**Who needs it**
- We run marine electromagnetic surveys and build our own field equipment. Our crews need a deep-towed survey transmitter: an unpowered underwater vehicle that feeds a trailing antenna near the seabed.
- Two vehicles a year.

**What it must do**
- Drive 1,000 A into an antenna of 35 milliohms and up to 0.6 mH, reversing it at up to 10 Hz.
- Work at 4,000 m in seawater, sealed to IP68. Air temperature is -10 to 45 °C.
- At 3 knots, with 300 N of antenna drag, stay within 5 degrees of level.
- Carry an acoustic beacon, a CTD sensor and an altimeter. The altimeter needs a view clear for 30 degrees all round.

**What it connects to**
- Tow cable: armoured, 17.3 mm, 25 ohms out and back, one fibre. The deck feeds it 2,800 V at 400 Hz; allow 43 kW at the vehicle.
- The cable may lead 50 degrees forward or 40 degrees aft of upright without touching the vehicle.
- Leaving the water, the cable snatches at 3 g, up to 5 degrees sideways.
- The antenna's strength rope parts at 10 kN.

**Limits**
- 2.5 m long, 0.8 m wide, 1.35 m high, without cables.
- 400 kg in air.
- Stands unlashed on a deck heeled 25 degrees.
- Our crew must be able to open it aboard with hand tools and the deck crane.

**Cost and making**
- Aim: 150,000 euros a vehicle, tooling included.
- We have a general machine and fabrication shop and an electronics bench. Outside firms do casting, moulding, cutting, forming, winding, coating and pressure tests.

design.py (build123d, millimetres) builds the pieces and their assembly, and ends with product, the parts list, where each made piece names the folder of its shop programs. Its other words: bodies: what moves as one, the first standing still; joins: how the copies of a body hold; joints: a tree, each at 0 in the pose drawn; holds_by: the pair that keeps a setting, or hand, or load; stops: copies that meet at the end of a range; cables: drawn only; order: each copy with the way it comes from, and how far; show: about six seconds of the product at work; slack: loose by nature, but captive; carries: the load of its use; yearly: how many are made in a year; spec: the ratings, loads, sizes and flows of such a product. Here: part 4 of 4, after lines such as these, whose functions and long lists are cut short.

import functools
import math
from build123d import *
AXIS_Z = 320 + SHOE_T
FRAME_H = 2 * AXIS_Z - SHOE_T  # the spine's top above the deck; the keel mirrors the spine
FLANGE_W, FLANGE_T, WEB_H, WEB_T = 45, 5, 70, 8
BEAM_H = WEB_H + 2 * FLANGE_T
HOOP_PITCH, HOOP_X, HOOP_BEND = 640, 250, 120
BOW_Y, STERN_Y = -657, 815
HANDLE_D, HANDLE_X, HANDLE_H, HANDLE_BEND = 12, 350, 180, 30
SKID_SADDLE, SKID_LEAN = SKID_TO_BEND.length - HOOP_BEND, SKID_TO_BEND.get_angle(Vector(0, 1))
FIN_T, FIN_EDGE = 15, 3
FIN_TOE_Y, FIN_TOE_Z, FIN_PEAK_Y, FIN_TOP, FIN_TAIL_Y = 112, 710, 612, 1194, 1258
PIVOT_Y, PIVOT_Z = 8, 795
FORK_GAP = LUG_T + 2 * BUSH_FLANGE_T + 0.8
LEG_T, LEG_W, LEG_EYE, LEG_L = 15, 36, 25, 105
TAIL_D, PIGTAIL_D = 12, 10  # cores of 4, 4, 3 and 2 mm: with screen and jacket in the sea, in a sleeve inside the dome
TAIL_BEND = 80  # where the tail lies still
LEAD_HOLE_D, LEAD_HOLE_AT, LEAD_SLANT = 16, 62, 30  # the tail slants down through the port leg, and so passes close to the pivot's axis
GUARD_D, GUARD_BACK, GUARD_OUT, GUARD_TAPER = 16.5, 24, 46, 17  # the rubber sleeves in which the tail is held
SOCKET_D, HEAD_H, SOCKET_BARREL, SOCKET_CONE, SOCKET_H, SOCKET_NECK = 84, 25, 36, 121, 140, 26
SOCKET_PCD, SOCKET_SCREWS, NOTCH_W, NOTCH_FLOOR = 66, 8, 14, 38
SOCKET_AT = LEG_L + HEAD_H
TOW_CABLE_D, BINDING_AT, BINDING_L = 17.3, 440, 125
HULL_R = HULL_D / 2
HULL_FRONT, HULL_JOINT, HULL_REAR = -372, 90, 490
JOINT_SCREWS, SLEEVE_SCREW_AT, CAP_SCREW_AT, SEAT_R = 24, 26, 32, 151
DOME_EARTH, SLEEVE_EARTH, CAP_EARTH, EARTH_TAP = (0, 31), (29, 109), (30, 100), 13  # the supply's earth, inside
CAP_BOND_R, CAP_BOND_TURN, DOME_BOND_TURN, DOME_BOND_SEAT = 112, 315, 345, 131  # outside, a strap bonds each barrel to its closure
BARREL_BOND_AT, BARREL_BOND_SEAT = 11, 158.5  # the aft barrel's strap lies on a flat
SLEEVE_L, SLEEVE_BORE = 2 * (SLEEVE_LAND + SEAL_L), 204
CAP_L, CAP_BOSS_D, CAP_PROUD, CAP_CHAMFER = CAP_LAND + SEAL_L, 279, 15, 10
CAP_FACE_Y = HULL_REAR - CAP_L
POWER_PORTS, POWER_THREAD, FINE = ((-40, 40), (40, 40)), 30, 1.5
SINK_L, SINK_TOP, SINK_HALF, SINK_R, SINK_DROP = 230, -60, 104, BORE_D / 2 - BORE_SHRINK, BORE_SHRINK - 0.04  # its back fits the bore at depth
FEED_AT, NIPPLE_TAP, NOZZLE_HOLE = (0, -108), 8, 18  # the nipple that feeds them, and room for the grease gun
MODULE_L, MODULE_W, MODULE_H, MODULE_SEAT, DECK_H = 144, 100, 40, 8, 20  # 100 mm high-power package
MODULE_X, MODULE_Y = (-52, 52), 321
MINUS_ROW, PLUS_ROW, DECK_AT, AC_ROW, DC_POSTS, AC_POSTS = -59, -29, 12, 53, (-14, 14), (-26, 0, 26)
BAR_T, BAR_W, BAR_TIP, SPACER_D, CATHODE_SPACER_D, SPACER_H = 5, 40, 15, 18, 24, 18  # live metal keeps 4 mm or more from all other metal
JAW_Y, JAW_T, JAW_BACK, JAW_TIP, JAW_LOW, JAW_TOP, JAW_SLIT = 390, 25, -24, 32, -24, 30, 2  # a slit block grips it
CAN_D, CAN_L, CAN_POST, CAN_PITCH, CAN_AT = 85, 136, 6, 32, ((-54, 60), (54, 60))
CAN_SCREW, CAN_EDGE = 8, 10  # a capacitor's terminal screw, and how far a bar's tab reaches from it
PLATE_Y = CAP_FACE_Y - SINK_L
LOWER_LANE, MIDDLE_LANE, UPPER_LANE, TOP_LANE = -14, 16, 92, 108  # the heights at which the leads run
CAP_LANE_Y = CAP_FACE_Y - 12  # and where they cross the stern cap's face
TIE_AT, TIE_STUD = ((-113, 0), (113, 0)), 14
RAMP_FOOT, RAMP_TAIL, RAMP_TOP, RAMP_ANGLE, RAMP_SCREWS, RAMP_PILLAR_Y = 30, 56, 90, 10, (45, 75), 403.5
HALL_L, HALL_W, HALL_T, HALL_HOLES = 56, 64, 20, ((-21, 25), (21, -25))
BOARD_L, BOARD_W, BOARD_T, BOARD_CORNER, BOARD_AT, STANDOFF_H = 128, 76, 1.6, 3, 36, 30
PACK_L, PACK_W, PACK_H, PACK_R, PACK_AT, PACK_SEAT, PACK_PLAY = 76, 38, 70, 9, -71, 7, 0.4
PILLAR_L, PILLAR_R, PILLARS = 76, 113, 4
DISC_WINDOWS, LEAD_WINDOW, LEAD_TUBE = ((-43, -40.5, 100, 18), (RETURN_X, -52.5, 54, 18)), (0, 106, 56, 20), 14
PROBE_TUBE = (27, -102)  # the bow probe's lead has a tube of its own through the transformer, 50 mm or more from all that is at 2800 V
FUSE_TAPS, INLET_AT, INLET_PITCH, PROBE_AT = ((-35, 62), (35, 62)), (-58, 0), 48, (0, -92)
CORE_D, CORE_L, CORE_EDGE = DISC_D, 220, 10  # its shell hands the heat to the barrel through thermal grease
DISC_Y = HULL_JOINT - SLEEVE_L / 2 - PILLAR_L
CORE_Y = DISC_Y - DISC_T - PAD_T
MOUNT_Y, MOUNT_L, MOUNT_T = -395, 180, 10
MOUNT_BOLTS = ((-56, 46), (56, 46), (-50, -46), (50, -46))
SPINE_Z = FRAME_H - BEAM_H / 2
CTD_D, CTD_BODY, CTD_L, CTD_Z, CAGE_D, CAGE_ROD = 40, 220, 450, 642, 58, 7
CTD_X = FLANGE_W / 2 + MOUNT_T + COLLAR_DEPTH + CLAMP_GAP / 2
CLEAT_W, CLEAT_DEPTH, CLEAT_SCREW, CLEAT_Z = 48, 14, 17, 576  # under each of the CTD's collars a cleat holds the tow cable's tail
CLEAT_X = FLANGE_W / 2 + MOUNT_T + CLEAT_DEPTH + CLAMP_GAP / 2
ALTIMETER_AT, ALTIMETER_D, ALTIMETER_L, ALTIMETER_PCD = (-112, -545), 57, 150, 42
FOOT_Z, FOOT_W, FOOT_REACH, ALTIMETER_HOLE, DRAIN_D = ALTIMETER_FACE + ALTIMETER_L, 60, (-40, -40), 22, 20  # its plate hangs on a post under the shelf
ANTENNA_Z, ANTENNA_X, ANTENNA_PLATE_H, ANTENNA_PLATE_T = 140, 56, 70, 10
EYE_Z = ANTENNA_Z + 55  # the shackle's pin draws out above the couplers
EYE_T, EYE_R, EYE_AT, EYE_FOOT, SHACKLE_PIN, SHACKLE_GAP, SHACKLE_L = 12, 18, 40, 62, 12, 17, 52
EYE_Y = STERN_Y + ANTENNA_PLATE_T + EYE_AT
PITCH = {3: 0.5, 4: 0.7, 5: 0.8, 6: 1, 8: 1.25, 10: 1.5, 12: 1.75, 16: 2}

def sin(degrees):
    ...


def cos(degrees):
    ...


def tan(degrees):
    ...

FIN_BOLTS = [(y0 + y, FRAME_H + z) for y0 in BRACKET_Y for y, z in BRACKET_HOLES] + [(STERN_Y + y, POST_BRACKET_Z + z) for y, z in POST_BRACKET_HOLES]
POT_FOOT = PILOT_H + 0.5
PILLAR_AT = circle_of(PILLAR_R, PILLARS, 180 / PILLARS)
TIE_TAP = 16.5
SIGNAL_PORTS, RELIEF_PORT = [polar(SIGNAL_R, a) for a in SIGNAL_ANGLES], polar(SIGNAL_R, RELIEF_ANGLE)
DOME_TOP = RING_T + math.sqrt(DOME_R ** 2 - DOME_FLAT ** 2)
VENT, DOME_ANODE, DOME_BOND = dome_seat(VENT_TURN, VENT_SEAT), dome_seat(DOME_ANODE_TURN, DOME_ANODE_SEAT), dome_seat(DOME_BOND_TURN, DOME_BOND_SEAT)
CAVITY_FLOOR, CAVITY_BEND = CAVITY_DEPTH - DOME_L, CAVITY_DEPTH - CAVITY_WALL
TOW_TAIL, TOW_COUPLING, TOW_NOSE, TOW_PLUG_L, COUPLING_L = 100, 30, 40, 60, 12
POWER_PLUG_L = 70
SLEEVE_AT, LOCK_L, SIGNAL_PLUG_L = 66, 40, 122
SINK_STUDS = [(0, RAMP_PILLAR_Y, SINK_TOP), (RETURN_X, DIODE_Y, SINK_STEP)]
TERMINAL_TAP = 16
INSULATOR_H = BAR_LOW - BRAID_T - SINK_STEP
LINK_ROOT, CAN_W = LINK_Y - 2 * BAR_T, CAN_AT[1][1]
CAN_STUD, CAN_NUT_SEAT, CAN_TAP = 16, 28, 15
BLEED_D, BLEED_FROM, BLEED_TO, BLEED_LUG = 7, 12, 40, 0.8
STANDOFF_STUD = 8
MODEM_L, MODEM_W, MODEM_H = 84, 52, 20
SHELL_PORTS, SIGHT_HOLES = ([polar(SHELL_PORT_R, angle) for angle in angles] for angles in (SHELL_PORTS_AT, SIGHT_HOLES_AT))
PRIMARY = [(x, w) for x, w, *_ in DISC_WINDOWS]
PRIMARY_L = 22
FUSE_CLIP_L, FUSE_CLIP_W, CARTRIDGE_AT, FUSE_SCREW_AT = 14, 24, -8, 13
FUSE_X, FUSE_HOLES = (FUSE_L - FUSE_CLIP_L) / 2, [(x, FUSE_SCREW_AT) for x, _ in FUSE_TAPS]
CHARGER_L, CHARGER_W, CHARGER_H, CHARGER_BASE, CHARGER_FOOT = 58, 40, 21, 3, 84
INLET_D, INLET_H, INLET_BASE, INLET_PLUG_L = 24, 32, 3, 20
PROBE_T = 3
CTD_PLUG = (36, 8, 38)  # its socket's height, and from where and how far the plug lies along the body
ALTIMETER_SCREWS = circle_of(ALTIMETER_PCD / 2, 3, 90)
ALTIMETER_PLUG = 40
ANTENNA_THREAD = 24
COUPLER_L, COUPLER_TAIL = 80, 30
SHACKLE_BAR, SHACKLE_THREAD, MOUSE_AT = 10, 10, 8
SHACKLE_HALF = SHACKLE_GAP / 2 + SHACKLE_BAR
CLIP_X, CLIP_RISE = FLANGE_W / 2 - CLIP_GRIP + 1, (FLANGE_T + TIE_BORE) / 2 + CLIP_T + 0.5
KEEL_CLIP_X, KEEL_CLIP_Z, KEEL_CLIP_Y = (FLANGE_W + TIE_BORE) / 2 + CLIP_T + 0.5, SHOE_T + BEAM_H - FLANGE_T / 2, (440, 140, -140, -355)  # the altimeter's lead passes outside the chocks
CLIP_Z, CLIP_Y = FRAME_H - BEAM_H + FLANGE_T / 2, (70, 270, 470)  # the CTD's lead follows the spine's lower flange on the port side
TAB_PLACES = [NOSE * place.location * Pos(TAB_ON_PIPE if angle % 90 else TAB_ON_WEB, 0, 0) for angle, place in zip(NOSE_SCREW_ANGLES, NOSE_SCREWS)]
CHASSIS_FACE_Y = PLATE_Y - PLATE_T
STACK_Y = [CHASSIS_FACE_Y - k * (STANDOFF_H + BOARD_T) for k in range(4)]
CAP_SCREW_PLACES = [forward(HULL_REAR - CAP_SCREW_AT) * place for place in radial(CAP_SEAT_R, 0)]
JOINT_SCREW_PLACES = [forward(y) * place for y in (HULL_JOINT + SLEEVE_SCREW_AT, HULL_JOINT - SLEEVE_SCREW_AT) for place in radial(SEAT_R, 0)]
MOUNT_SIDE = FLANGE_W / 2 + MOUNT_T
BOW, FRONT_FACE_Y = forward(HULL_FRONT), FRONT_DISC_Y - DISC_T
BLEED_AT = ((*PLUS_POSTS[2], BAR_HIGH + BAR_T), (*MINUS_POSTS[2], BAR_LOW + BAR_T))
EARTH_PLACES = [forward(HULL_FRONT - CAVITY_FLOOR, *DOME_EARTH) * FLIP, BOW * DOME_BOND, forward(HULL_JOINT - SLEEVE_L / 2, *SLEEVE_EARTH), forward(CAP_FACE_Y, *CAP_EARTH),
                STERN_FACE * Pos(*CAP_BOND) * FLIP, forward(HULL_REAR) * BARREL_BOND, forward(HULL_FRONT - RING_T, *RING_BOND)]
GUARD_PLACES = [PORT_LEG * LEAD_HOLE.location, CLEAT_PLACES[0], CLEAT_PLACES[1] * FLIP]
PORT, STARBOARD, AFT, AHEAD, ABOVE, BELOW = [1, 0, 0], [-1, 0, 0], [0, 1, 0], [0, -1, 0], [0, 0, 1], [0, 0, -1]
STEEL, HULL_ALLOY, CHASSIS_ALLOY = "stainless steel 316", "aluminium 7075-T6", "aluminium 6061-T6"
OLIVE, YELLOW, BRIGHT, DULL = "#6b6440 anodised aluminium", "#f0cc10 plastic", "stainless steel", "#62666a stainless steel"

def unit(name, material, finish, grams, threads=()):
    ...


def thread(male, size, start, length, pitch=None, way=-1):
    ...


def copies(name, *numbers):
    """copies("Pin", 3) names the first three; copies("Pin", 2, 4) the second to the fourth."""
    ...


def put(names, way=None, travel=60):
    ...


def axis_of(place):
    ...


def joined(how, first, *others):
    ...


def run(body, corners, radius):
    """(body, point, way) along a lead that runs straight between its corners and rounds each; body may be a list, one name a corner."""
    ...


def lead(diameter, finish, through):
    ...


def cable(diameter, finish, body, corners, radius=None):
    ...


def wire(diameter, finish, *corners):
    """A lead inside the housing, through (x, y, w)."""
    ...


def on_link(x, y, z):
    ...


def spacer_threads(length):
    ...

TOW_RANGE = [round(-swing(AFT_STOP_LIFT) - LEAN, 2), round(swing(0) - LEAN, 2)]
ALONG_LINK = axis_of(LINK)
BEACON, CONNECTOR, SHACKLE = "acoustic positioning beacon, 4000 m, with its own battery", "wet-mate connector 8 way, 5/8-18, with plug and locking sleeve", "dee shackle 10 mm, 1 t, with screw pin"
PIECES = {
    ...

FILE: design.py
    **{f"{name} output braid": unit(f"insulated copper braid 300 mm2 with pressed ends, 74 x 6 x 155, {hand}-hand holes", "copper", "tin", 500) for name, hand in (("Starboard", "right"), ("Port", "left"))},
    "Insulator": unit("busbar stand-off insulator 40 mm, with M8 stud and M10 insert", "PBT-GF30 V0", "#a8322a plastic", 80, [thread(True, 8, (0, 0, 0), TIE_STUD), thread(False, 10, (0, 0, INSULATOR_H), TERMINAL_TAP)]),
    "Capacitor": unit("low-loss DC-link film capacitor 420 uF 1100 V 120 A at 45 C, 0.8 milliohms, 85 x 136, with M8 terminals and M12 stud", "aluminium 1050-H14", "aluminium", 900,
                      [thread(True, 12, (0, 0, CAN_STUD), CAN_STUD), *[thread(False, CAN_SCREW, (x, 0, -CAN_L - CAN_POST), CAN_TAP, way=1) for x in (-CAN_PITCH / 2, CAN_PITCH / 2)]]),  # wound to order
    "Bleed resistor": unit("resistor 100 kOhm 3 W 1000 V, potted on an M8 ring lug", "PBT-GF30 V0", "black plastic", 4),
    "Current sensor": unit("Hall current sensor 1200 A, 5 V", "PBT-GF30", "#2a55a8 plastic", 300),
    "Standoff": unit("hexagon standoff M3 x 30, male and female", "brass C360", "brass", 6, [thread(True, 3, (0, 0, 0), STANDOFF_STUD), thread(False, 3, (0, 0, STANDOFF_H), 9)]),
    "Fibre modem": unit("single-mode serial fibre modem 5 V 1 W", CHASSIS_ALLOY, "dark grey paint", 160),
    "Battery": unit("lithium-ion battery 14.4 V 7 Ah with protection board, fuse and thermistor", "PVC", "#2a6cc0 plastic", 410),
    "Transformer": unit("toroidal transformer 60 kVA 400 Hz, 2800 V to 2 x 60 V and 230 V, with earth screen, thermistor and thermal cut-out, potted flush in a grooved aluminium shell with locating pins", "copper", "aluminium", 62000,
                        [thread(False, 6, (x, w, CORE_L), NIPPLE_TAP) for x, w in SHELL_PORTS]),  # wound to order
    "Charger": unit("isolated lithium charger 16.8 V 1.2 A, for 85 to 264 V and 47 to 440 Hz, with fuse", "PBT-GF30 V0", "black plastic", 90),
    "Fuse holder": unit("fuse holder with fuse 3 kV 25 A, 20 x 127", "PBT-GF30 V0", "#e6e2d6 plastic", 190),
    "Fuse cover": unit("touch-proof insulating cover for a 20 x 127 fuse holder, 3 kV", "PBT-GF30 V0", "grey plastic", 50),
    "Leak probe": unit("water leak sensor 3.3 V", "FR4", "#c9a227 plastic", 5),
    "Beacon": unit(BEACON, CHASSIS_ALLOY, "#c8261a paint", 800),
    "Beacon transducer": unit(BEACON, "rubber CR", "black rubber", 150),
    "CTD": unit("CTD sensor 9 to 24 V, 4000 m, with guards", "titanium grade 2", BRIGHT, 1100),
    "Altimeter": unit("acoustic altimeter sensor 200 kHz, 9 to 24 V, 4000 m", "titanium grade 2", "dark grey paint", 1100, [thread(False, 5, (x, y, 0), 13) for x, y in ALTIMETER_SCREWS]),
    "Antenna coupler": unit("insulated single-pole underwater coupler 1000 A, M24 x 1.5", STEEL, "black rubber", 600, [thread(True, ANTENNA_THREAD, (0, 0, 0), 14, FINE)]),
    "Shackle": unit(SHACKLE, STEEL, BRIGHT, 110, [thread(False, SHACKLE_THREAD, (0, 0, -SHACKLE_GAP / 2), SHACKLE_BAR)]),
    "Shackle pin": unit(SHACKLE, STEEL, BRIGHT, 45, [thread(True, SHACKLE_THREAD, (0, 0, SHACKLE_BAR - 2 * SHACKLE_HALF), SHACKLE_BAR)]),
}
PIECES["Chassis rail"]["threads"], PIECES["Transformer pillar"]["threads"], PIECES["Ramp pillar"]["threads"] = (spacer_threads(length) for length in (SINK_L, PILLAR_L, RAMP_FOOT - SINK_TOP))
PIECES["Heat sink"]["threads"] = [{"male": False, "d": 8, "pitch": PITCH[8], "from": [x, w, CAP_FACE_Y - y], "to": [x, w - TIE_TAP, CAP_FACE_Y - y]} for x, y, w in SINK_STUDS]
PIECES["Stern cap"]["threads"] = [thread(False, 8, (x, y, 0), TIE_TAP) for x, y in TIE_AT]
PIECES["Coupling sleeve"]["threads"] = [thread(False, 8, (x, y, SLEEVE_L / 2), TIE_TAP) for x, y in PILLAR_AT]

# All welds are TIG, with 316L filler.
# Torques: the current joints take 8 N m on M8 at the capacitors, 10 at the modules, 15 at the rod clamps, and 18 on M10. The transformer's tie rod takes 20 N m and no more, which is 6 kN.
# The joint screws are only seated, with 3 N m over the drag of their patch and no more: at depth the sleeve shrinks from the barrels' ends, and draws them tight.
JOINS = [
    *joined("weld", "Keel web-1", *copies("Beam flange", 2), *copies("Hoop half", 4), *copies("Nose hoop half", 2), "Nose tab-6"),
    *joined("weld", "Spine web-1", *copies("Beam flange", 3, 4), *copies("Hoop half", 4), *copies("Nose hoop half", 2), "Nose tab-3"),
    *joined("weld", "Post web-1", "Post flange-1", "Stern flange-1", *copies("Beam flange", 2, 3), *copies("Stern rib", 4)),
    *joined("weld", "Post flange-1", *copies("Beam flange", 2, 3)),
    *joined("weld", "Stern flange-1", *copies("Beam flange", 4), "Keel web-1", "Spine web-1", *copies("Post bracket", 2), "Antenna plate-1", *copies("Stern rib", 4)),
    *[join for k in (1, 2) for join in joined("weld", f"Skid-{k}", f"Nose hoop half-{k}", f"Hoop half-{k}", f"Hoop half-{k + 2}")],
    *joined("weld", "Nose hoop half-1", "Handle-1", *copies("Nose tab", 2)),
    *joined("weld", "Nose hoop half-2", "Handle-2", *copies("Nose tab", 4, 5), "Shelf lug-1"),
    *[[f"Handle-{k}", f"Hoop half-{k}", "weld"] for k in (3, 4)],
    *joined("weld", "Beam flange-3", *copies("Hanger", 3)),
    *joined("weld", "Beam flange-2", *copies("Hanger", 4, 11)),
    *joined("weld", "Beam flange-4", "Trim rail-1", *copies("Fin bracket", 4)),
    ["Antenna eye-1", "Antenna plate-1", "weld"],
    *joined("weld", "Altimeter post-1", "Altimeter shelf-1", "Altimeter plate-1"),
    *joined("weld", "Tow lug-1", *copies("Saddle cheek", 2), *copies("Stop plate", 2)),
    *joined("weld", "Fork head-1", "Fork leg-1", "Port fork leg-1"),
    *joined("press", "Tow lug-1", *copies("Pivot bush", 2), "Saddle dowel-1"),
    *joined("press", "Stern cap-1", *copies("Sink dowel", 2)),
    ["Resin cone-1", "Cable socket-1", "glue"],  # it is cast in place, and the cable's pull wedges it in the cone
    ["Bend guard-1", "Port fork leg-1", "press"],
    *[join for k in (1, 2) for join in joined("clamp", f"Bend guard-{k + 1}", f"Cleat half-{k}", f"Cleat half-{k + 2}")],
    *joined("clamp", "Beam flange-3", *copies("Lead clip", 3)),
    *joined("clamp", "Beam flange-2", *copies("Keel clip", 4)),
    *[[f"Band liner-{k}", f"Clamp band-{k}", "glue"] for k in range(1, 7)],
    *[[f"Skid shoe-{k}", f"Skid-{(k + 1) // 2}", "glue"] for k in range(1, 5)],
    *joined("clamp", "Aft barrel-1", *copies("Band liner", 2)),
    *joined("clamp", "Fore barrel-1", *copies("Band liner", 3, 6)),
    ["Battery pad-1", "Battery strap-1", "glue"],
    ["Battery pad-2", "Chassis plate-1", "glue"],
    ["Wedge pad-1", "Sink wedge-1", "glue"],
    *[[f"Rod clamp-{k}", f"Power penetrator-{k}", "clamp"] for k in (1, 2)],
    *[[f"Driver board-{k}", f"IGBT module-{k}", "solder"] for k in (1, 2)],
]


def seals(first, last, way, names=("Back-up ring", "O-ring")):
    return [put(f"{name}-{k}", way, 90) for k in range(first, last + 1) for name in names]


def end_seals(first, last, way):
    return seals(first, last, way, ("End back-up ring", "End O-ring"))


def joint_screws(ring, name="Joint screw", places=JOINT_SCREW_PLACES):
    return [put(f"{name}-{k + 1}", axis_of(places[k]), 50) for k in range(ring * JOINT_SCREWS, (ring + 1) * JOINT_SCREWS)]


def earth_screw(k, name=None):
    return [put(piece, axis_of(EARTH_PLACES[k - 1]), 130) for piece in (f"Earth washer-{k}", name or f"Earth screw-{k}")]


def keel_bolts(first, last, bolts):
    washers = copies("Keel washer", 2 * first - 1, 2 * last)
    return [put(washers[::2], STARBOARD), put(washers[1::2], PORT), put(bolts, STARBOARD, 100), put(copies("Keel nut", first, last), PORT)]


ORDER = [
    {"group": "spine", "steps": [put("Beam flange-3"), put("Spine web-1", ABOVE), put("Beam flange-4", ABOVE), put(copies("Hanger", 3), BELOW, 90), put(["Trim rail-1", *copies("Fin bracket", 4)], ABOVE)]},
    {"group": "bank", "steps": [put("Chassis plate-1"), put(copies("Capacitor", 2), AFT), put(copies("Capacitor nut", 2), AHEAD, 40)]},
    {"group": "inverter", "steps": [
        put("Heat sink-1"), put("Grease nipple-1", AHEAD), put(["Insulator-1", "Ramp pillar-1"], ABOVE), put(["Diode module-1", *copies("IGBT module", 2)], ABOVE, 100), put(copies("Module screw", 12), ABOVE),
        put(copies("Driver board", 2), ABOVE), put(copies("Driver screw", 8), ABOVE), put([*copies("Transformer braid", 3), *copies("Bar spacer", 4), "Cathode spacer-1"], ABOVE),
        put("Minus bar-1", ABOVE), put("Bleed resistor-2", ABOVE), put([*copies("Terminal washer", 4), *copies("Bar washer", 5, 7)], ABOVE), put([*copies("Terminal screw", 4), *copies("Diode bolt", 2), "Insulator bolt-1"], ABOVE),
        put("Plus bar-1", ABOVE), put("Bleed resistor-1", ABOVE), put([*copies("Terminal washer", 11, 14), "Bar washer-4"], ABOVE), put([*copies("Spacer screw", 4), "Bar bolt-4"], ABOVE),
        put("@bank", AHEAD, 400), put(copies("Chassis washer", 2), AHEAD, 40), put(copies("Chassis screw", 2), AHEAD, 40), put(copies("Capacitor washer", 4), AFT, 30), put(copies("Capacitor screw with thread lock", 4), AFT, 30),
        put(["Starboard output braid-1", "Port output braid-1"], ABOVE), *[{"put": copies(f"Terminal {kind}", 5, 10), "path": [[0, 0, 30], [0, 60, 0]]} for kind in ("washer", "screw")]]},
    {"group": "strap", "steps": [put("Battery strap-1"), put("Battery pad-1", AFT, 90)]},
    {"group": "wedge", "steps": [put("Sink wedge-1"), put("Wedge pad-1", ABOVE)]},
    {"group": "disc", "steps": [put("Transformer disc-1"), put("Disc ring-1", AHEAD), put(["Charger-1", "Leak probe-1"], AFT), put([*copies("Charger screw", 2), "Probe screw-1"], AFT)]},
    {"group": "front disc", "steps": [put("Transformer disc-2"), put("Disc ring-2", AHEAD), put(["Fuse holder-1", "Inlet socket-1", "Leak probe-2"], AHEAD), put("Fuse cover-1", AHEAD),
                                      put([*copies("Fuse screw", 2), *copies("Inlet screw", 2), "Probe screw-2"], AHEAD)]},
    {"group": "sleeve", "steps": [put("Coupling sleeve-1"), *seals(1, 2, AFT), *seals(3, 4, AHEAD), put(copies("Transformer pillar", 4), AHEAD)]},
    {"group": "dome", "steps": [put("Bow dome-1"), *end_seals(3, 4, AFT), put("Tow penetrator-1", AHEAD, 130), put("Vent plug-1", axis_of(BOW * VENT)), *earth_screw(1), *earth_screw(2)]},
    {"group": "housing", "steps": [
        put("Stern cap-1"), *end_seals(1, 2, AHEAD), put([*copies("Power penetrator", 2), "Cap anode-1", "Relief valve-1"], AFT, 170), *[put([f"Signal connector-{k}", f"Locking sleeve-{k}"], AFT, 120) for k in (1, 2, 3)],
        *earth_screw(4), *earth_screw(5), put([*copies("Sink dowel", 2), *copies("Chassis rail", 2), "Current sensor-1"], AHEAD, 80), put(copies("Sensor screw", 2), AHEAD, 40), put(copies("Rod clamp", 2), AHEAD),
        put("@inverter", AHEAD, 260), put(copies("Chassis washer", 5, 6), AHEAD, 40), put(copies("Chassis screw", 5, 6), AHEAD, 40),
        put(copies("Terminal washer", 15, 18), ABOVE), put([*copies("Terminal screw", 11, 12), *copies("Pinch screw", 2)], ABOVE, 80),
        put("Wedge ramp-1", ABOVE, 120), put(copies("Chassis washer", 3, 4), AHEAD, 40), put(copies("Chassis screw", 3, 4), AHEAD, 40), put("Ramp screw-1", ABOVE, 120),
        put("Battery pad-2", AHEAD), put("Battery-1", AHEAD, 230), put("@strap", AHEAD, 230), put(copies("Strap screw", 2), AHEAD, 40),
        put(copies("Standoff", 4), AHEAD), put("Measuring board-1", AHEAD), put(copies("Standoff", 5, 8), AHEAD), put("Control board-1", AHEAD), put(copies("Standoff", 9, 12), AHEAD),
        put("Fibre modem-1", AHEAD), put(copies("Stack screw", 4), AHEAD),
        put("@wedge", ABOVE, 80), put("Chassis washer-7", AHEAD), put("Wedge screw-1", AHEAD, 120),  # this screw is drawn up only once the barrel is on; the sink is then greased, before the sleeve goes in
        put("Aft barrel-1", AHEAD, 560), *joint_screws(0, "Stern screw", CAP_SCREW_PLACES), *earth_screw(6, "Barrel earth screw-1"), put("@sleeve", AHEAD, 220), *joint_screws(0), *earth_screw(3),
        put("@disc", AHEAD), put(copies("Disc screw", 4), AHEAD), put("Transformer pad-1", AHEAD), put("Transformer-1", AHEAD, 100), put(copies("Grease nipple", 2, 3), AHEAD), put("Transformer pad-2", AHEAD), put("@front disc", AHEAD),
        put("Tie rod-1", AHEAD, 320), {"put": ["Tie washer-1"], "path": [[0, 35, 0], [0, 0, 140]]}, {"put": ["Tie nut-1"], "path": [[0, 35, 0], [0, 0, 140]]}, put("Tie washer-2", AHEAD), put("Tie nut-2", AHEAD),
        put("Bar nut-2", BELOW), put("Bar nut-1", STARBOARD, 80), put("Bar nut-3", PORT, 80), put(copies("Bar washer", 3), ABOVE, 40), put(copies("Bar bolt", 3), ABOVE, 50),
        put("Fore barrel-1", AHEAD, 470), *joint_screws(1),  # the barrel goes on dry; the transformer is then greased, before the dome goes in
        put("Inlet plug-1", AHEAD), put("@dome", AHEAD, 90), put("Retaining ring-1", AHEAD, 250), put(copies("Ring screw", JOINT_SCREWS), AHEAD),
        *earth_screw(7, "Ring earth screw-1"), put("Cap anode-2", axis_of(BOW * DOME_ANODE))]},
    *[{"group": f"band {k}", "steps": [put(f"Clamp band-{k}"), put(f"Band liner-{k}", AFT, 80)]} for k in range(1, 7)],
    {"group": "ballast", "steps": [put("Ballast-2"), put(copies("Ballast washer", 2), STARBOARD), put(copies("Ballast bolt", 2), STARBOARD, 150)]},
    {"group": "altimeter", "steps": [put("Altimeter post-1"), put("Altimeter shelf-1", ABOVE), put("Altimeter plate-1", BELOW), put("Altimeter-1", BELOW), put(copies("Altimeter screw", 3), ABOVE, 30)]},
    {"group": "saddle", "steps": [put("Tow lug-1"), put("Saddle cheek-1", STARBOARD), put("Saddle cheek-2", PORT), put("Stop plate-1", AHEAD), put("Stop plate-2", AFT), put("Pivot bush-1", PORT), put("Pivot bush-2", STARBOARD),
                                 put("Saddle dowel-1", BELOW)]},
    {"group": "termination", "steps": [put("Fork head-1"), put(["Fork leg-1", "Port fork leg-1"], [-v for v in ALONG_LINK]), put("Bend guard-1", axis_of(GUARD_PLACES[0])), put("Cable socket-1", ALONG_LINK), {"put": ["Resin cone-1"], "in_place": "poured"},
                                      put(copies("Socket screw", SOCKET_SCREWS), ALONG_LINK, 160)]},
    put("Beam flange-1"), put("Keel web-1", ABOVE), put("Beam flange-2", ABOVE), put(copies("Hanger", 4, 11), ABOVE), put("Stern flange-1", AFT), put("Post web-1", ABOVE), put("Post flange-1", ABOVE), put(copies("Stern rib", 4)[::2], PORT), put(copies("Stern rib", 4)[1::2], STARBOARD), put("@spine", ABOVE, 100),
    put(["Nose hoop half-1", *copies("Hoop half", 4)[::2]], PORT), put(["Nose hoop half-2", *copies("Hoop half", 4)[1::2]], STARBOARD),
    *[put(f"Skid-{k}", [round(way * sin(SKID_LEAN), 5), 0, round(-cos(SKID_LEAN), 5)]) for k, way in ((1, 1), (2, -1))],
    put(copies("Handle", 4)[::2], PORT), put(copies("Handle", 4)[1::2], STARBOARD), put("Shelf lug-1", PORT), put(copies("Nose tab", 6), AHEAD), put([*copies("Post bracket", 2), "Antenna plate-1"], AFT), put("Antenna eye-1", AFT),
    put(copies("Skid shoe", 4), BELOW), put(copies("Lead clip", 3), PORT, 300),
    *[{"put": [name], "path": [[x, 0, 0], [0, 0, BEAM_H]]} for name, x in (("Ballast-1", 25), ("@ballast", -100), ("Frame anode-1", 25), ("Frame anode-2", -25))],
    put(copies("Ballast washer", 3, 4), PORT), put(copies("Anode bolt", 2), STARBOARD, 90), put([*copies("Ballast nut", 2), *copies("Anode nut", 2)], PORT),
    put([*copies("Keel clip", 4), "Chock-1", *copies("Housing rest", 6)[1::2]], STARBOARD), put(["Chock-2", *copies("Housing rest", 6)[::2]], PORT), *keel_bolts(1, 4, [*copies("Rest bolt", 3), "Chock bolt-1"]),
    put("@housing", AHEAD, 1400), *[{"put": [f"Chock-{k}"], "path": [[0, -10, 0], [x, 0, 0]]} for k, x in ((3, -60), (4, 60))], *keel_bolts(5, 5, "Chock bolt-2"),
    put(copies("Band shim", 12)[::2], STARBOARD), put(copies("Band shim", 12)[1::2], PORT),
    *[put(f"@band {k}", PORT if k % 2 else STARBOARD, 200) for k in range(1, 7)], put(copies("Band bolt", 6), STARBOARD), put(copies("Band nut", 6), PORT),
    {"put": ["@altimeter"], "path": [[0, 0, 5], [0, 55, 0], [-300, 0, 0]]}, put(copies("Shelf screw with thread lock", 2), ABOVE, 30),
    put("CTD plate-1", PORT), put("Beacon plate-1", STARBOARD), put(copies("Mount bolt", 4), STARBOARD, 90),
    put(copies("Beacon block", 2), STARBOARD), put(["Beacon-1", "Beacon transducer-1"], STARBOARD), put(copies("Beacon block", 3, 4), STARBOARD), put(copies("Block washer", 4), STARBOARD), put(copies("Block screw", 4), STARBOARD, 120),
    put(copies("CTD cradle", 2), PORT), put("CTD-1", PORT), put(copies("CTD cap", 2), PORT), put(copies("Collar washer", 4), PORT), put(copies("Collar screw", 4), PORT, 80),
    put("Fin-1", AFT, 850), put(copies("Fin bolt", len(FIN_BOLTS)), STARBOARD), put(copies("Fin nut", len(FIN_BOLTS)), PORT),
    put("@saddle", ABOVE), put(copies("Saddle bolt", 5), PORT, 80), put(copies("Saddle nut", 5), STARBOARD),
    put("@termination", ALONG_LINK, 100), put("Tow pin-1", PORT, 110), put("Pin washer-1", STARBOARD), put("Pin nut-1", STARBOARD), put("Split pin-1", ABOVE, 30), put("Tow plug-1", AHEAD),
    put(copies("Cleat half", 2), PORT), put(copies("Bend guard", 2, 3), PORT), put(copies("Cleat half", 3, 4), PORT), put(copies("Cleat washer", 4), PORT), put(copies("Cleat screw", 4), PORT),
    put(copies("Antenna coupler", 2), AFT), put("Shackle-1", AFT), put("Shackle pin-1", PORT),
    put("Nose-1", AHEAD), *[put(f"Nose {kind}-{k + 1}", axis_of(place), 30) for k, place in enumerate(TAB_PLACES) for kind in ("washer", "screw")],
]

# Where the leads land on the boards, as (x, y) on each board
CONTROL_PLUGS = {"altimeter": (-28, 31), "service": (0, 31), "ctd": (28, 31), "leg a": (-26, -31), "leg b": (-4, -31), "battery": (22, -31), "modem": (56, 0), "measuring": (-56, 0),
                 "charger": (56, -18)}
MEASURING_PLUGS = {"hall": (-10, 31), "link": (12, -31), "leak": (32, -31), "bow leak": (46, -31), "transformer": (22, 31), "control": (-56, 0)}
DRIVER_PLUG = (0, -21)
MEASURING_Y, CONTROL_Y, MODEM_Y = STACK_Y[1:]
LEAD_OUT = 18
SIGNAL_END, POWER_END = HULL_REAR + CAP_PROUD + SIGNAL_PLUG_L, HULL_REAR + CAP_PROUD + POWER_PLUG_L
TAIL_Y, PRIMARY_Y = HULL_FRONT - DOME_TOP + TOW_TAIL, CORE_Y - CORE_L - PRIMARY_L
FUSE_FOOT = FUSE_TAPS[0][1] - FUSE_SCREW_AT + CARTRIDGE_AT - FUSE_CLIP_W / 2
COUPLER_IN, COUPLER_OUT = STERN_Y + ANTENNA_PLATE_T - COUPLER_TAIL, STERN_Y + ANTENNA_PLATE_T + COUPLER_L
MOUSING = [(SHACKLE_HALF + MOUSE_AT, 0, 0), (SHACKLE_HALF + MOUSE_AT, 0, -9), (20, 24, -7), (6, 26, -7), (6, 26, 7), (20, 24, 7), (SHACKLE_HALF + MOUSE_AT, 0, 9), (SHACKLE_HALF + MOUSE_AT, 0, 1)]  # wire that locks the shackle's pin
STERN_STRAP = [(BARREL_BOND_SEAT + 2, 7 - BARREL_BOND_AT), (HULL_R + 6, 30), (CAP_BOND_R + 7, 30), (CAP_BOND_R + 7, CAP_PROUD + 2)]  # round the barrel's end, as (radius, way aft)
SERVICE_END = Plane((-182, 622, 348), z_dir=(0.5, -0.5, -0.7))
SPARE_TURN = [(-200, 605, 382), (-197, 548, 388), (-250, 558, 382), (-270, 560, 334), (-248, 560, 282), (-205, 555, 260), (-160, 545, 255)]  # of the altimeter's lead, inside the stern hoop
(CTD_PORT, SERVICE_PORT, ALTIMETER_PORT), GREY, EARTH = SIGNAL_PORTS, "grey plastic", "#7fb832 plastic"
CHARGER_TOP, TUBE_LANE, INLET_X, INLET_R = FUSE_TAPS[0][1] + CHARGER_W / 2, LEAD_WINDOW[1] - 2, INLET_AT[0], INLET_D / 2
DOME_EARTH_Y, SLEEVE_EARTH_Y, CAP_EARTH_Y = HULL_FRONT - CAVITY_FLOOR + 3, HULL_JOINT - SLEEVE_L / 2 - 3, CAP_FACE_Y - 3
PIGTAIL = [(INLET_X, -393, 0), (-38, -393, 72), (45, -390, 72), (85, -385, 0), (72, -378, -72), (0, -374, -72), (0, -374, 0)]  # 0.45 m, coiled in the dome
BIGHT, TAIL_TURN_Y = Axis((92, -40, 606), (-0.15, -0.7, -0.65)), -720  # the middle of the tail's bight, and where it turns in the nose


def clipped(*ys):
    """Points in line with the spine's clips."""
    return [(CLIP_X, y, CLIP_Z + CLIP_RISE) for y in ys]


def tow_tail():
    """From the resin through the fork's leg, and in a free bight of 480 mm, before the middle hoop, to the cleats; then round in the nose to the tow plug.

    The bight keeps a radius of 10 diameters from the aft stop to 45 degrees forward, and of 8 at the forward stop. When the saddle is moved, it is set anew in the cleats.
    """
    knee_at, plug_y = LEAD_HOLE_AT + (FORK_GAP + LEG_T) / 2 / tan(LEAD_SLANT), HULL_FRONT - DOME_TOP - TOW_NOSE - TOW_PLUG_L
    leg_tip, _, cleat_tip = [(place * Pos(0, 0, GUARD_OUT)).position for place in GUARD_PLACES]
    in_fork = run("link", [on_link(0, 0, SOCKET_AT + POT_FOOT), on_link(0, 0, knee_at), leg_tip], TAIL_BEND)
    in_nose = run("frame", [cleat_tip, (CLEAT_X, TAIL_TURN_Y, CLEAT_Z), (0, TAIL_TURN_Y, AXIS_Z), (0, plug_y, AXIS_Z)], TAIL_BEND)
    return lead(TAIL_D, "black rubber", [*in_fork, ("frame", BIGHT.position, BIGHT.direction), *in_nose])


def plug(at, face_y, out_w=None):
    """The first corners of a lead that leaves a board of the stack: forward from its plug, then up or down to a lane."""
    x, w = at[0], BOARD_AT + at[1]
    return [(x, face_y, w), (x, face_y - LEAD_OUT, w), *([(x, face_y - LEAD_OUT, out_w)] if out_w is not None else [])]


def poles(at, count=2):
    """The pins of a plug of 2.5 mm pitch."""
    return [(at[0] + 2.5 * (k - (count - 1) / 2), at[1]) for k in range(count)]


def under_boards(x, lane=MIDDLE_LANE):
    """The corners of a lead that passes under the measuring board and through the chassis plate."""
    return [(x, MEASURING_Y + 4, LOWER_LANE), (x, CHASSIS_FACE_Y - 6, lane)]


def over_clamps(x, lift):
    """The corners of a lead that passes the chassis plate in the upper lane, and rises over the rod clamps."""
    return [(x, PLATE_Y - 30, UPPER_LANE + lift), (x, PLATE_Y + 30, UPPER_LANE + lift), (x, LINK_ROOT, TOP_LANE + lift), (x, CAP_LANE_Y, TOP_LANE + lift)]


def into_cap(port):
    return [(port[0], y, port[1]) for y in (CAP_LANE_Y, CAP_FACE_Y)]

def bleed_lead(colour, pole, resistor, lift):
    """It leaves its resistor to starboard, rises once it is clear of the plus bar's tongue, and crosses over the drivers' leads."""
    x, y, w = resistor
    clear, level, lane = -BAR_W / 2 - 8, w + BLEED_D / 2, MIDDLE_LANE + lift
    return wire(2, colour, *plug(pole, MEASURING_Y, LOWER_LANE), *under_boards(pole[0], lane), (pole[0], PLATE_Y + 10, lane), (clear, y - 20, lane), (clear, y - 20, level),
                (x - BLEED_TO - 14, y, level), (x - BLEED_TO, y, level))


def driver_lead(name, module_x, lane):
    x, y = module_x + DRIVER_PLUG[0], MODULE_Y + DECK_AT + DRIVER_PLUG[1]
    return wire(3, GREY, *plug(CONTROL_PLUGS[name], CONTROL_Y), (lane, CONTROL_Y - LEAD_OUT, LOWER_LANE), *under_boards(lane), (lane, y + 4, MIDDLE_LANE), (lane, y + 4, LOWER_LANE),
                (x, y, LOWER_LANE), (x, y, SINK_TOP + DECK_H + BOARD_T))


def bonding_strap(first, second):
    """From the lug under one earth screw, in a bow, to that under the next."""
    (start, up), (end, down) = [(place.position, Plane(place).z_dir) for place in (first, second)]
    way = (end - start).normalized()
    start, end = start + (way - up * way.dot(up)).normalized() * 7, end - (way - down * way.dot(down)).normalized() * 7
    crest = (start + end) / 2 + (up + down).normalized() * 22
    return cable(3, EARTH, "frame", [start + up * 2, start + up * (crest - start).dot(up), end + down * max(14, (crest - end).dot(down)), end + down * 2])


def loop(diameter, finish, plane, length, width):
    """A closed turn of cord or strap, in the plane."""
    x, y = length / 2, width / 2
    return cable(diameter, finish, "frame", [plane.from_local_coords(at) for at in ((0, -y), (x, -y), (x, y), (-x, y), (-x, -y), (-1, -y))], y - 0.5)


# Supply rails
#   2800 V, 400 Hz, 21 A: the ship's supply, down the tow cable (25 ohms there and back) and its screened tail to the tow plug; through penetrator, pigtail, inlet plug and fuse to the primary.
#     The stop button is on deck and opens that supply's contactor, as does a leak or a silent fibre.
#   Earth: the tail's earth core goes to the dome, and through the inlet to the transformer's shell and screen, the sleeve, the stern cap and the heat sink. Straps join the barrels to dome and cap, and so to both anodes.
#   2 x 60 V, 700 A each: the secondary's ends go over two braids to the diode module, its centre tap over the third to the minus bar.
#   37 V DC, 1000 A into the 35 milliohms of a 100 m antenna with 30 m electrodes (700 A into one of 300 m): plus and minus bars to the two IGBT modules;
#     output braids, power penetrators, black tails, couplers and the two antenna cables. Each module loses 1.25 kW, and its junctions reach about 110 C at depth.
#     The antenna's inductance smooths this current. At each reversal the capacitors take its energy and give it back, 600 V for 2 ms, or 930 V at 0.6 mH and the 1100 A trip; the resistors bleed them.
#     With the rectifier's ripple each capacitor carries up to 107 A, at 10 Hz.
#   230 V, 0.1 A: a third winding feeds the charger. The control board lets it, or a deck charger, through to the battery only while the pack's thermistor reads 0 to 45 C.
#   14.4 V, 1 A: battery to the control board, through its fuse and the link in the service lead's sealing cap or deck lead, which is the on switch. A transistor beside that link keeps
#     the board and its clock running while cap and lead are changed. From there to both driver boards, the CTD and the altimeter, and as 5 V to modem, measuring board and current sensor.
# Signals
#   Gates, short-circuit fault and module thermistors: driver boards to the control board. Current sensor, link voltage, the transformer's thermistor and cut-out, and the leak probes before and behind it:
#   measuring board, and on to the control board, which blocks the gates on a leak, on a desaturated switch, on too much current, voltage or heat, or when the fibre falls silent, and reports to the deck.
#   Time and the GPS second pulse on deck: the service lead. The beacon has its own battery.
# Tow cable, antenna and rope are hundreds of metres long and belong to the ship; only their ends are drawn, and leads of several cores are drawn as one
CABLES = [
    cable(TOW_CABLE_D, "#55534e stainless steel", "link", [on_link(0, 0, SOCKET_AT + SOCKET_H), on_link(0, 0, 950)]),
    *[cable(diameter, "black rubber", "link", [on_link(0, 0, BINDING_AT + start), on_link(0, 0, BINDING_AT + end)]) for diameter, start, end in ((27, 0, BINDING_L), (36, 12, 38))],  # its taped end mark
    tow_tail(),
    wire(PIGTAIL_D, "red rubber", (INLET_X, FRONT_FACE_Y - INLET_H - INLET_PLUG_L, 0), *PIGTAIL, (0, TAIL_Y, 0)),
    wire(4, "red rubber", (-FUSE_X, -319, INLET_R), (-FUSE_X, -319, FUSE_FOOT)),
    wire(4, "red rubber", (FUSE_X, -328, FUSE_FOOT), (PRIMARY[1][0], -328, PRIMARY[1][1]), (PRIMARY[1][0], PRIMARY_Y, PRIMARY[1][1])),
    wire(4, "blue rubber", (INLET_X, -319, -INLET_R), (PRIMARY[0][0], -334, PRIMARY[0][1]), (PRIMARY[0][0], PRIMARY_Y, PRIMARY[0][1])),
    wire(3, EARTH, (0, TAIL_Y, 8), (0, -394, 8), (0, -394, DOME_EARTH[1] + 7), (0, DOME_EARTH_Y, DOME_EARTH[1] + 7)),
    wire(3, EARTH, (INLET_X - 9, -317, -8), (-86, -319, PRIMARY[0][1]), (-86, CORE_Y - CORE_L, PRIMARY[0][1])),
    wire(3, EARTH, (21, CORE_Y, TUBE_LANE), (21, -20, TUBE_LANE), (SLEEVE_EARTH[0] - 7, SLEEVE_EARTH_Y, SLEEVE_EARTH[1])),
    wire(3, EARTH, (SLEEVE_EARTH[0] + 7, SLEEVE_EARTH_Y, SLEEVE_EARTH[1]), (SLEEVE_EARTH[0] + 7, 5, SLEEVE_EARTH[1]), (23, 5, UPPER_LANE + 1.5), *over_clamps(23, 3.5), (CAP_EARTH[0] - 7, CAP_EARTH_Y, CAP_EARTH[1])),
    wire(3, EARTH, (CAP_EARTH[0], CAP_EARTH_Y, CAP_EARTH[1] - 7), (8.3, RAMP_PILLAR_Y, 80), (8.3, RAMP_PILLAR_Y, RAMP_TAIL)),
    wire(2, "yellow plastic", (INLET_X - 9, -322, 8), (-84, -322, 22), (-78, -322, 60), (-3, -322, 88), (-3, FRONT_FACE_Y + 4, TUBE_LANE), (-3, -42, TUBE_LANE), (-20, 4, BOARD_AT), (-20, MODEM_Y - MODEM_H - 12, BOARD_AT)),
    *[wire(2, colour, (x, CORE_Y, TUBE_LANE), (x, DISC_Y + 10, TUBE_LANE), (x, DISC_Y + 10, CHARGER_TOP)) for x, colour in ((-21, "brown plastic"), (-14, "blue plastic"))],
    *[wire(1.6, colour, (x - 34, DISC_Y + CHARGER_H, 55), (x - 34, -10, 55), (x + 26, 30, BOARD_AT + y), (x + 26, CONTROL_Y - LEAD_OUT, BOARD_AT + y), *plug((x, y), CONTROL_Y)[::-1])
      for (x, y), colour in zip(poles(CONTROL_PLUGS["charger"]), ("red plastic", "black plastic"))],
    *[wire(1.6, colour, (x, 120, PACK_AT + PACK_W / 2), (x, 120, -30), (x, CONTROL_Y - LEAD_OUT, -30), *plug((x, y), CONTROL_Y)[::-1])
      for (x, y), colour in zip(poles(CONTROL_PLUGS["battery"], 3), ("red plastic", "black plastic", "white plastic"))],
    driver_lead("leg a", MODULE_X[0], 4),
    driver_lead("leg b", MODULE_X[1], 7.5),
    wire(3, GREY, *plug(CONTROL_PLUGS["modem"], CONTROL_Y), (78, CONTROL_Y - LEAD_OUT, BOARD_AT), (78, MODEM_Y - 12, BOARD_AT), (MODEM_L / 2, MODEM_Y - 12, BOARD_AT)),
    wire(3, GREY, *plug(CONTROL_PLUGS["measuring"], CONTROL_Y), (-78, CONTROL_Y - LEAD_OUT, BOARD_AT), (-78, MEASURING_Y - LEAD_OUT, BOARD_AT), *plug(MEASURING_PLUGS["control"], MEASURING_Y)[::-1]),
    wire(3, GREY, *plug(CONTROL_PLUGS["ctd"], CONTROL_Y, UPPER_LANE), *over_clamps(16, 0), (50, CAP_LANE_Y, 100), *into_cap(CTD_PORT)),
    wire(3, GREY, *plug(CONTROL_PLUGS["service"], CONTROL_Y, UPPER_LANE), *over_clamps(-16, 3)[:-1], (-16, JAW_Y - 10, TOP_LANE + 3), *into_cap(SERVICE_PORT)),
    wire(3, GREY, *plug(CONTROL_PLUGS["altimeter"], CONTROL_Y, UPPER_LANE), *over_clamps(-22, 2), (-62, CAP_LANE_Y, 96), (-96, CAP_LANE_Y, 55), *into_cap(ALTIMETER_PORT)),
    wire(3, GREY, *plug(MEASURING_PLUGS["hall"], MEASURING_Y, UPPER_LANE - 3), *over_clamps(-16, -3), (-19, CAP_LANE_Y, POWER_PORTS[0][1] + HALL_W / 2)),
    *map(bleed_lead, ("red plastic", "black plastic"), poles(MEASURING_PLUGS["link"]), BLEED_AT, (5.5, 3)),
    wire(2, GREY, *plug(MEASURING_PLUGS["leak"], MEASURING_Y, -36), (32, 20, -45), (9, -20, PROBE_AT[1]), (9, DISC_Y + PROBE_T, PROBE_AT[1])),
    wire(2, GREY, *plug(MEASURING_PLUGS["bow leak"], MEASURING_Y, -8), (38, 100, -36), (38, 20, -45), *[(PROBE_TUBE[0], y, PROBE_TUBE[1]) for y in (-20, FRONT_FACE_Y + 2)],
         (24, -318, PROBE_AT[1]), (9, -318, PROBE_AT[1]), (9, FRONT_FACE_Y - PROBE_T, PROBE_AT[1])),
    wire(3, GREY, *plug(MEASURING_PLUGS["transformer"], MEASURING_Y, 87), (22, 100, 87), (12, 10, 87), (12, -42, TUBE_LANE), (12, CORE_Y, TUBE_LANE)),
    wire(3, EARTH, *[(r * cos(CAP_BOND_TURN), HULL_REAR + y, r * sin(CAP_BOND_TURN)) for r, y in STERN_STRAP]),
    bonding_strap(EARTH_PLACES[6], EARTH_PLACES[1]),
    cable(7, "black rubber", "frame", [(CTD_X, MOUNT_Y - CTD_PLUG[1], CTD_Z + CTD_PLUG[0]), (CTD_X, -372, CTD_Z + CTD_PLUG[0]), (84, -320, 696), (108, -230, 645), (118, -150, 585), (100, -50, 555), *clipped(35, 500),
          (45, 540, 584), (70, 600, 530), (CTD_PORT[0], 690, 470), (CTD_PORT[0], 690, AXIS_Z + CTD_PORT[1]), (CTD_PORT[0], SIGNAL_END, AXIS_Z + CTD_PORT[1])], 30),
    cable(8, "black rubber", "frame", [(SERVICE_PORT[0], SIGNAL_END, AXIS_Z + SERVICE_PORT[1]), (SERVICE_PORT[0], 690, AXIS_Z + SERVICE_PORT[1]), (-100, 712, 455), (-172, 690, 420),
          SERVICE_END.origin - SERVICE_END.z_dir * 55, SERVICE_END.origin], 36),
    cable(22, "black rubber", "frame", [SERVICE_END.origin, SERVICE_END.origin + SERVICE_END.z_dir * 60]),  # the service lead's moulded end, with the sealing cap that switches the boards on
    cable(8, "black rubber", "frame", [*[(ALTIMETER_PORT[0], y, AXIS_Z + ALTIMETER_PORT[1]) for y in (SIGNAL_END, 690)], (-276, 690, 342), (-276, 605, 350), *SPARE_TURN,
          *[(-KEEL_CLIP_X, y, KEEL_CLIP_Z) for y in (475, -385)], (-125, -490, 140), (-135, -495, 295), (*ALTIMETER_AT, 295), (*ALTIMETER_AT, FOOT_Z + ALTIMETER_PLUG)], 25),
    *[cable(20, "black rubber", "frame", [(x, POWER_END, AXIS_Z + w), (x, POWER_END + 75, AXIS_Z + w), (end, POWER_END + 75, ANTENNA_Z), (end, COUPLER_IN, ANTENNA_Z)], 70)
      for (x, w), end in zip(POWER_PORTS, (-ANTENNA_X, ANTENNA_X))],
    cable(20, "#e0b820 rubber", "frame", [(-ANTENNA_X, COUPLER_OUT, ANTENNA_Z), (-ANTENNA_X, 980, ANTENNA_Z), (-124, 1210, 120), (-224, 1880, 100)], 300),
    cable(20, "#8a4a3a rubber", "frame", [(ANTENNA_X, COUPLER_OUT, ANTENNA_Z), (ANTENNA_X, 1000, ANTENNA_Z), (-60, 1540, 50), (-170, 1880, 40)], 300),
    cable(1.2, BRIGHT, "shackle", [(x, EYE_Y + y, EYE_Z + z) for x, y, z in MOUSING]),
    # The strength rope, which takes the antenna's pull off the couplers and parts at 10 kN, and the handling strap.
    cable(8, "#e0b820 fabric", ["shackle", "frame", "frame"], [(0, EYE_Y + SHACKLE_L + SHACKLE_BAR / 2, EYE_Z), (-20, 1000, EYE_Z - 10), (-106, 1200, 120)], 100),
    cable(16, "#dcd8c8 fabric", "frame", [(-335, 626, 236), (-341, 528, 215), (-334, 451, 185), (-358, 334, 170), (-444, 126, 160), (-490, -55, 160), (-437, -207, 170), (-354, -428, 210), (-315, -626, 236)], 250),
    cable(16, "#dcd8c8 fabric", "frame", [(-446, -487, 190), (-384, -562, 225), (-312, -610, 260), (-292, -622, 340), (-300, -626, 412)], 55),
    # The strap's hitches on the starboard handles, its knot, the cords that hold the service lead, the ties on the stern hoop, and two red marker tapes.
    *[loop(8, "#dcd8c8 fabric", Plane((x, way * (HOOP_PITCH - 18), AXIS_Z + up * HANDLE_H / 2), x_dir=(0, 1, 0), z_dir=(1, 0, 0)), 58, 50) for x, way, up in ((-314, 1, -1), (-308, -1, -1), (-300, -1, 1))],
    cable(3, "white fabric", "frame", [(-FLANGE_W / 2, 660, FRAME_H - BEAM_H), (-100, 708, 459)]),
    *[cable(2.5, "white fabric", "frame", [start, (-FLANGE_W / 2, STERN_Y - BEAM_H, z)]) for start, z in (((-166, 692, 418), 347), ((-182, 678, 405), 305))],
    cable(38, "#8a5a3a fabric", "frame", [(-297, -619, 315), (-296, -624, 375)]),
    *[loop(2.5, "white plastic", Plane((-HOOP_X - 4, HOOP_PITCH, z)), 54, 38) for z in (338, 356)],
    cable(5, "#b02a30 fabric", "frame", [(-FIN_T / 2, FIN_TOE_Y + 6, FRAME_H + 12), (-30, FIN_TOE_Y, FRAME_H + 12), (-27, FIN_TOE_Y - 4, 608)]),
    cable(5, "#b02a30 fabric", "frame", [(-MOUNT_SIDE - 3, MOUNT_Y + MOUNT_BOLTS[2][0], SPINE_Z + MOUNT_BOLTS[2][1] - 8), (-36, -432, 510)]),
]

product = {
    "name": "Towed underwater survey vehicle (deep-towed electromagnetic transmitter)",
    "yearly": 2,
    "pieces": PIECES,
    "bodies": {"frame": [],
               "link": ["Fork leg-1", "Port fork leg-1", "Bend guard-1", "Fork head-1", "Cable socket-1", "Resin cone-1", *copies("Socket screw", SOCKET_SCREWS), "Tow pin-1", "Pin washer-1", "Pin nut-1", "Split pin-1"],
               "shackle": ["Shackle-1", "Shackle pin-1"]},
    "joins": JOINS,
    "joints": [{"name": "tow", "type": "hinge", "on": "frame", "moves": "link", "at": [0, PIVOT_Y, PIVOT_Z], "axis": PORT, "range": TOW_RANGE, "holds_by": "load"},
               {"name": "antenna", "type": "hinge", "on": "frame", "moves": "shackle", "at": [0, EYE_Y, EYE_Z], "axis": PORT, "slack": True, "holds_by": "load"}],
    "stops": [{"joint": "tow", "at": TOW_RANGE[1], "between": ["Fork leg-1", "Stop plate-1"]}, {"joint": "tow", "at": TOW_RANGE[0], "between": ["Fork leg-1", "Stop plate-2"]}],
    "cables": CABLES,
    "order": ORDER,
    "show": [{"move": {"tow": -15, "antenna": -25}, "seconds": 1}, {"move": {"tow": 30, "antenna": 0}, "seconds": 1.5}, {"move": {"tow": 55, "antenna": 15}, "seconds": 1.2},
             {"move": {"tow": 35, "antenna": 0}, "seconds": 1}, {"move": {"tow": 0, "antenna": 0}, "seconds": 1.3}],
    "carries": [{"on": ["Antenna eye-1"], "newtons": 10000, "way": AFT}],
    "spec": {"grams": 360000,
             "depth_m": 4000, "ip": 68, "volts": 2800, "watts": 43000,  # full power only under water, where the sea cools the barrels
             "loads": [{"on": "Cable socket-1", "newtons": 10600, "way": ALONG_LINK}],  # a snatch of 3 g as it leaves the water
             "use": "seawater, outdoor", "celsius": [-10, 45]},
}
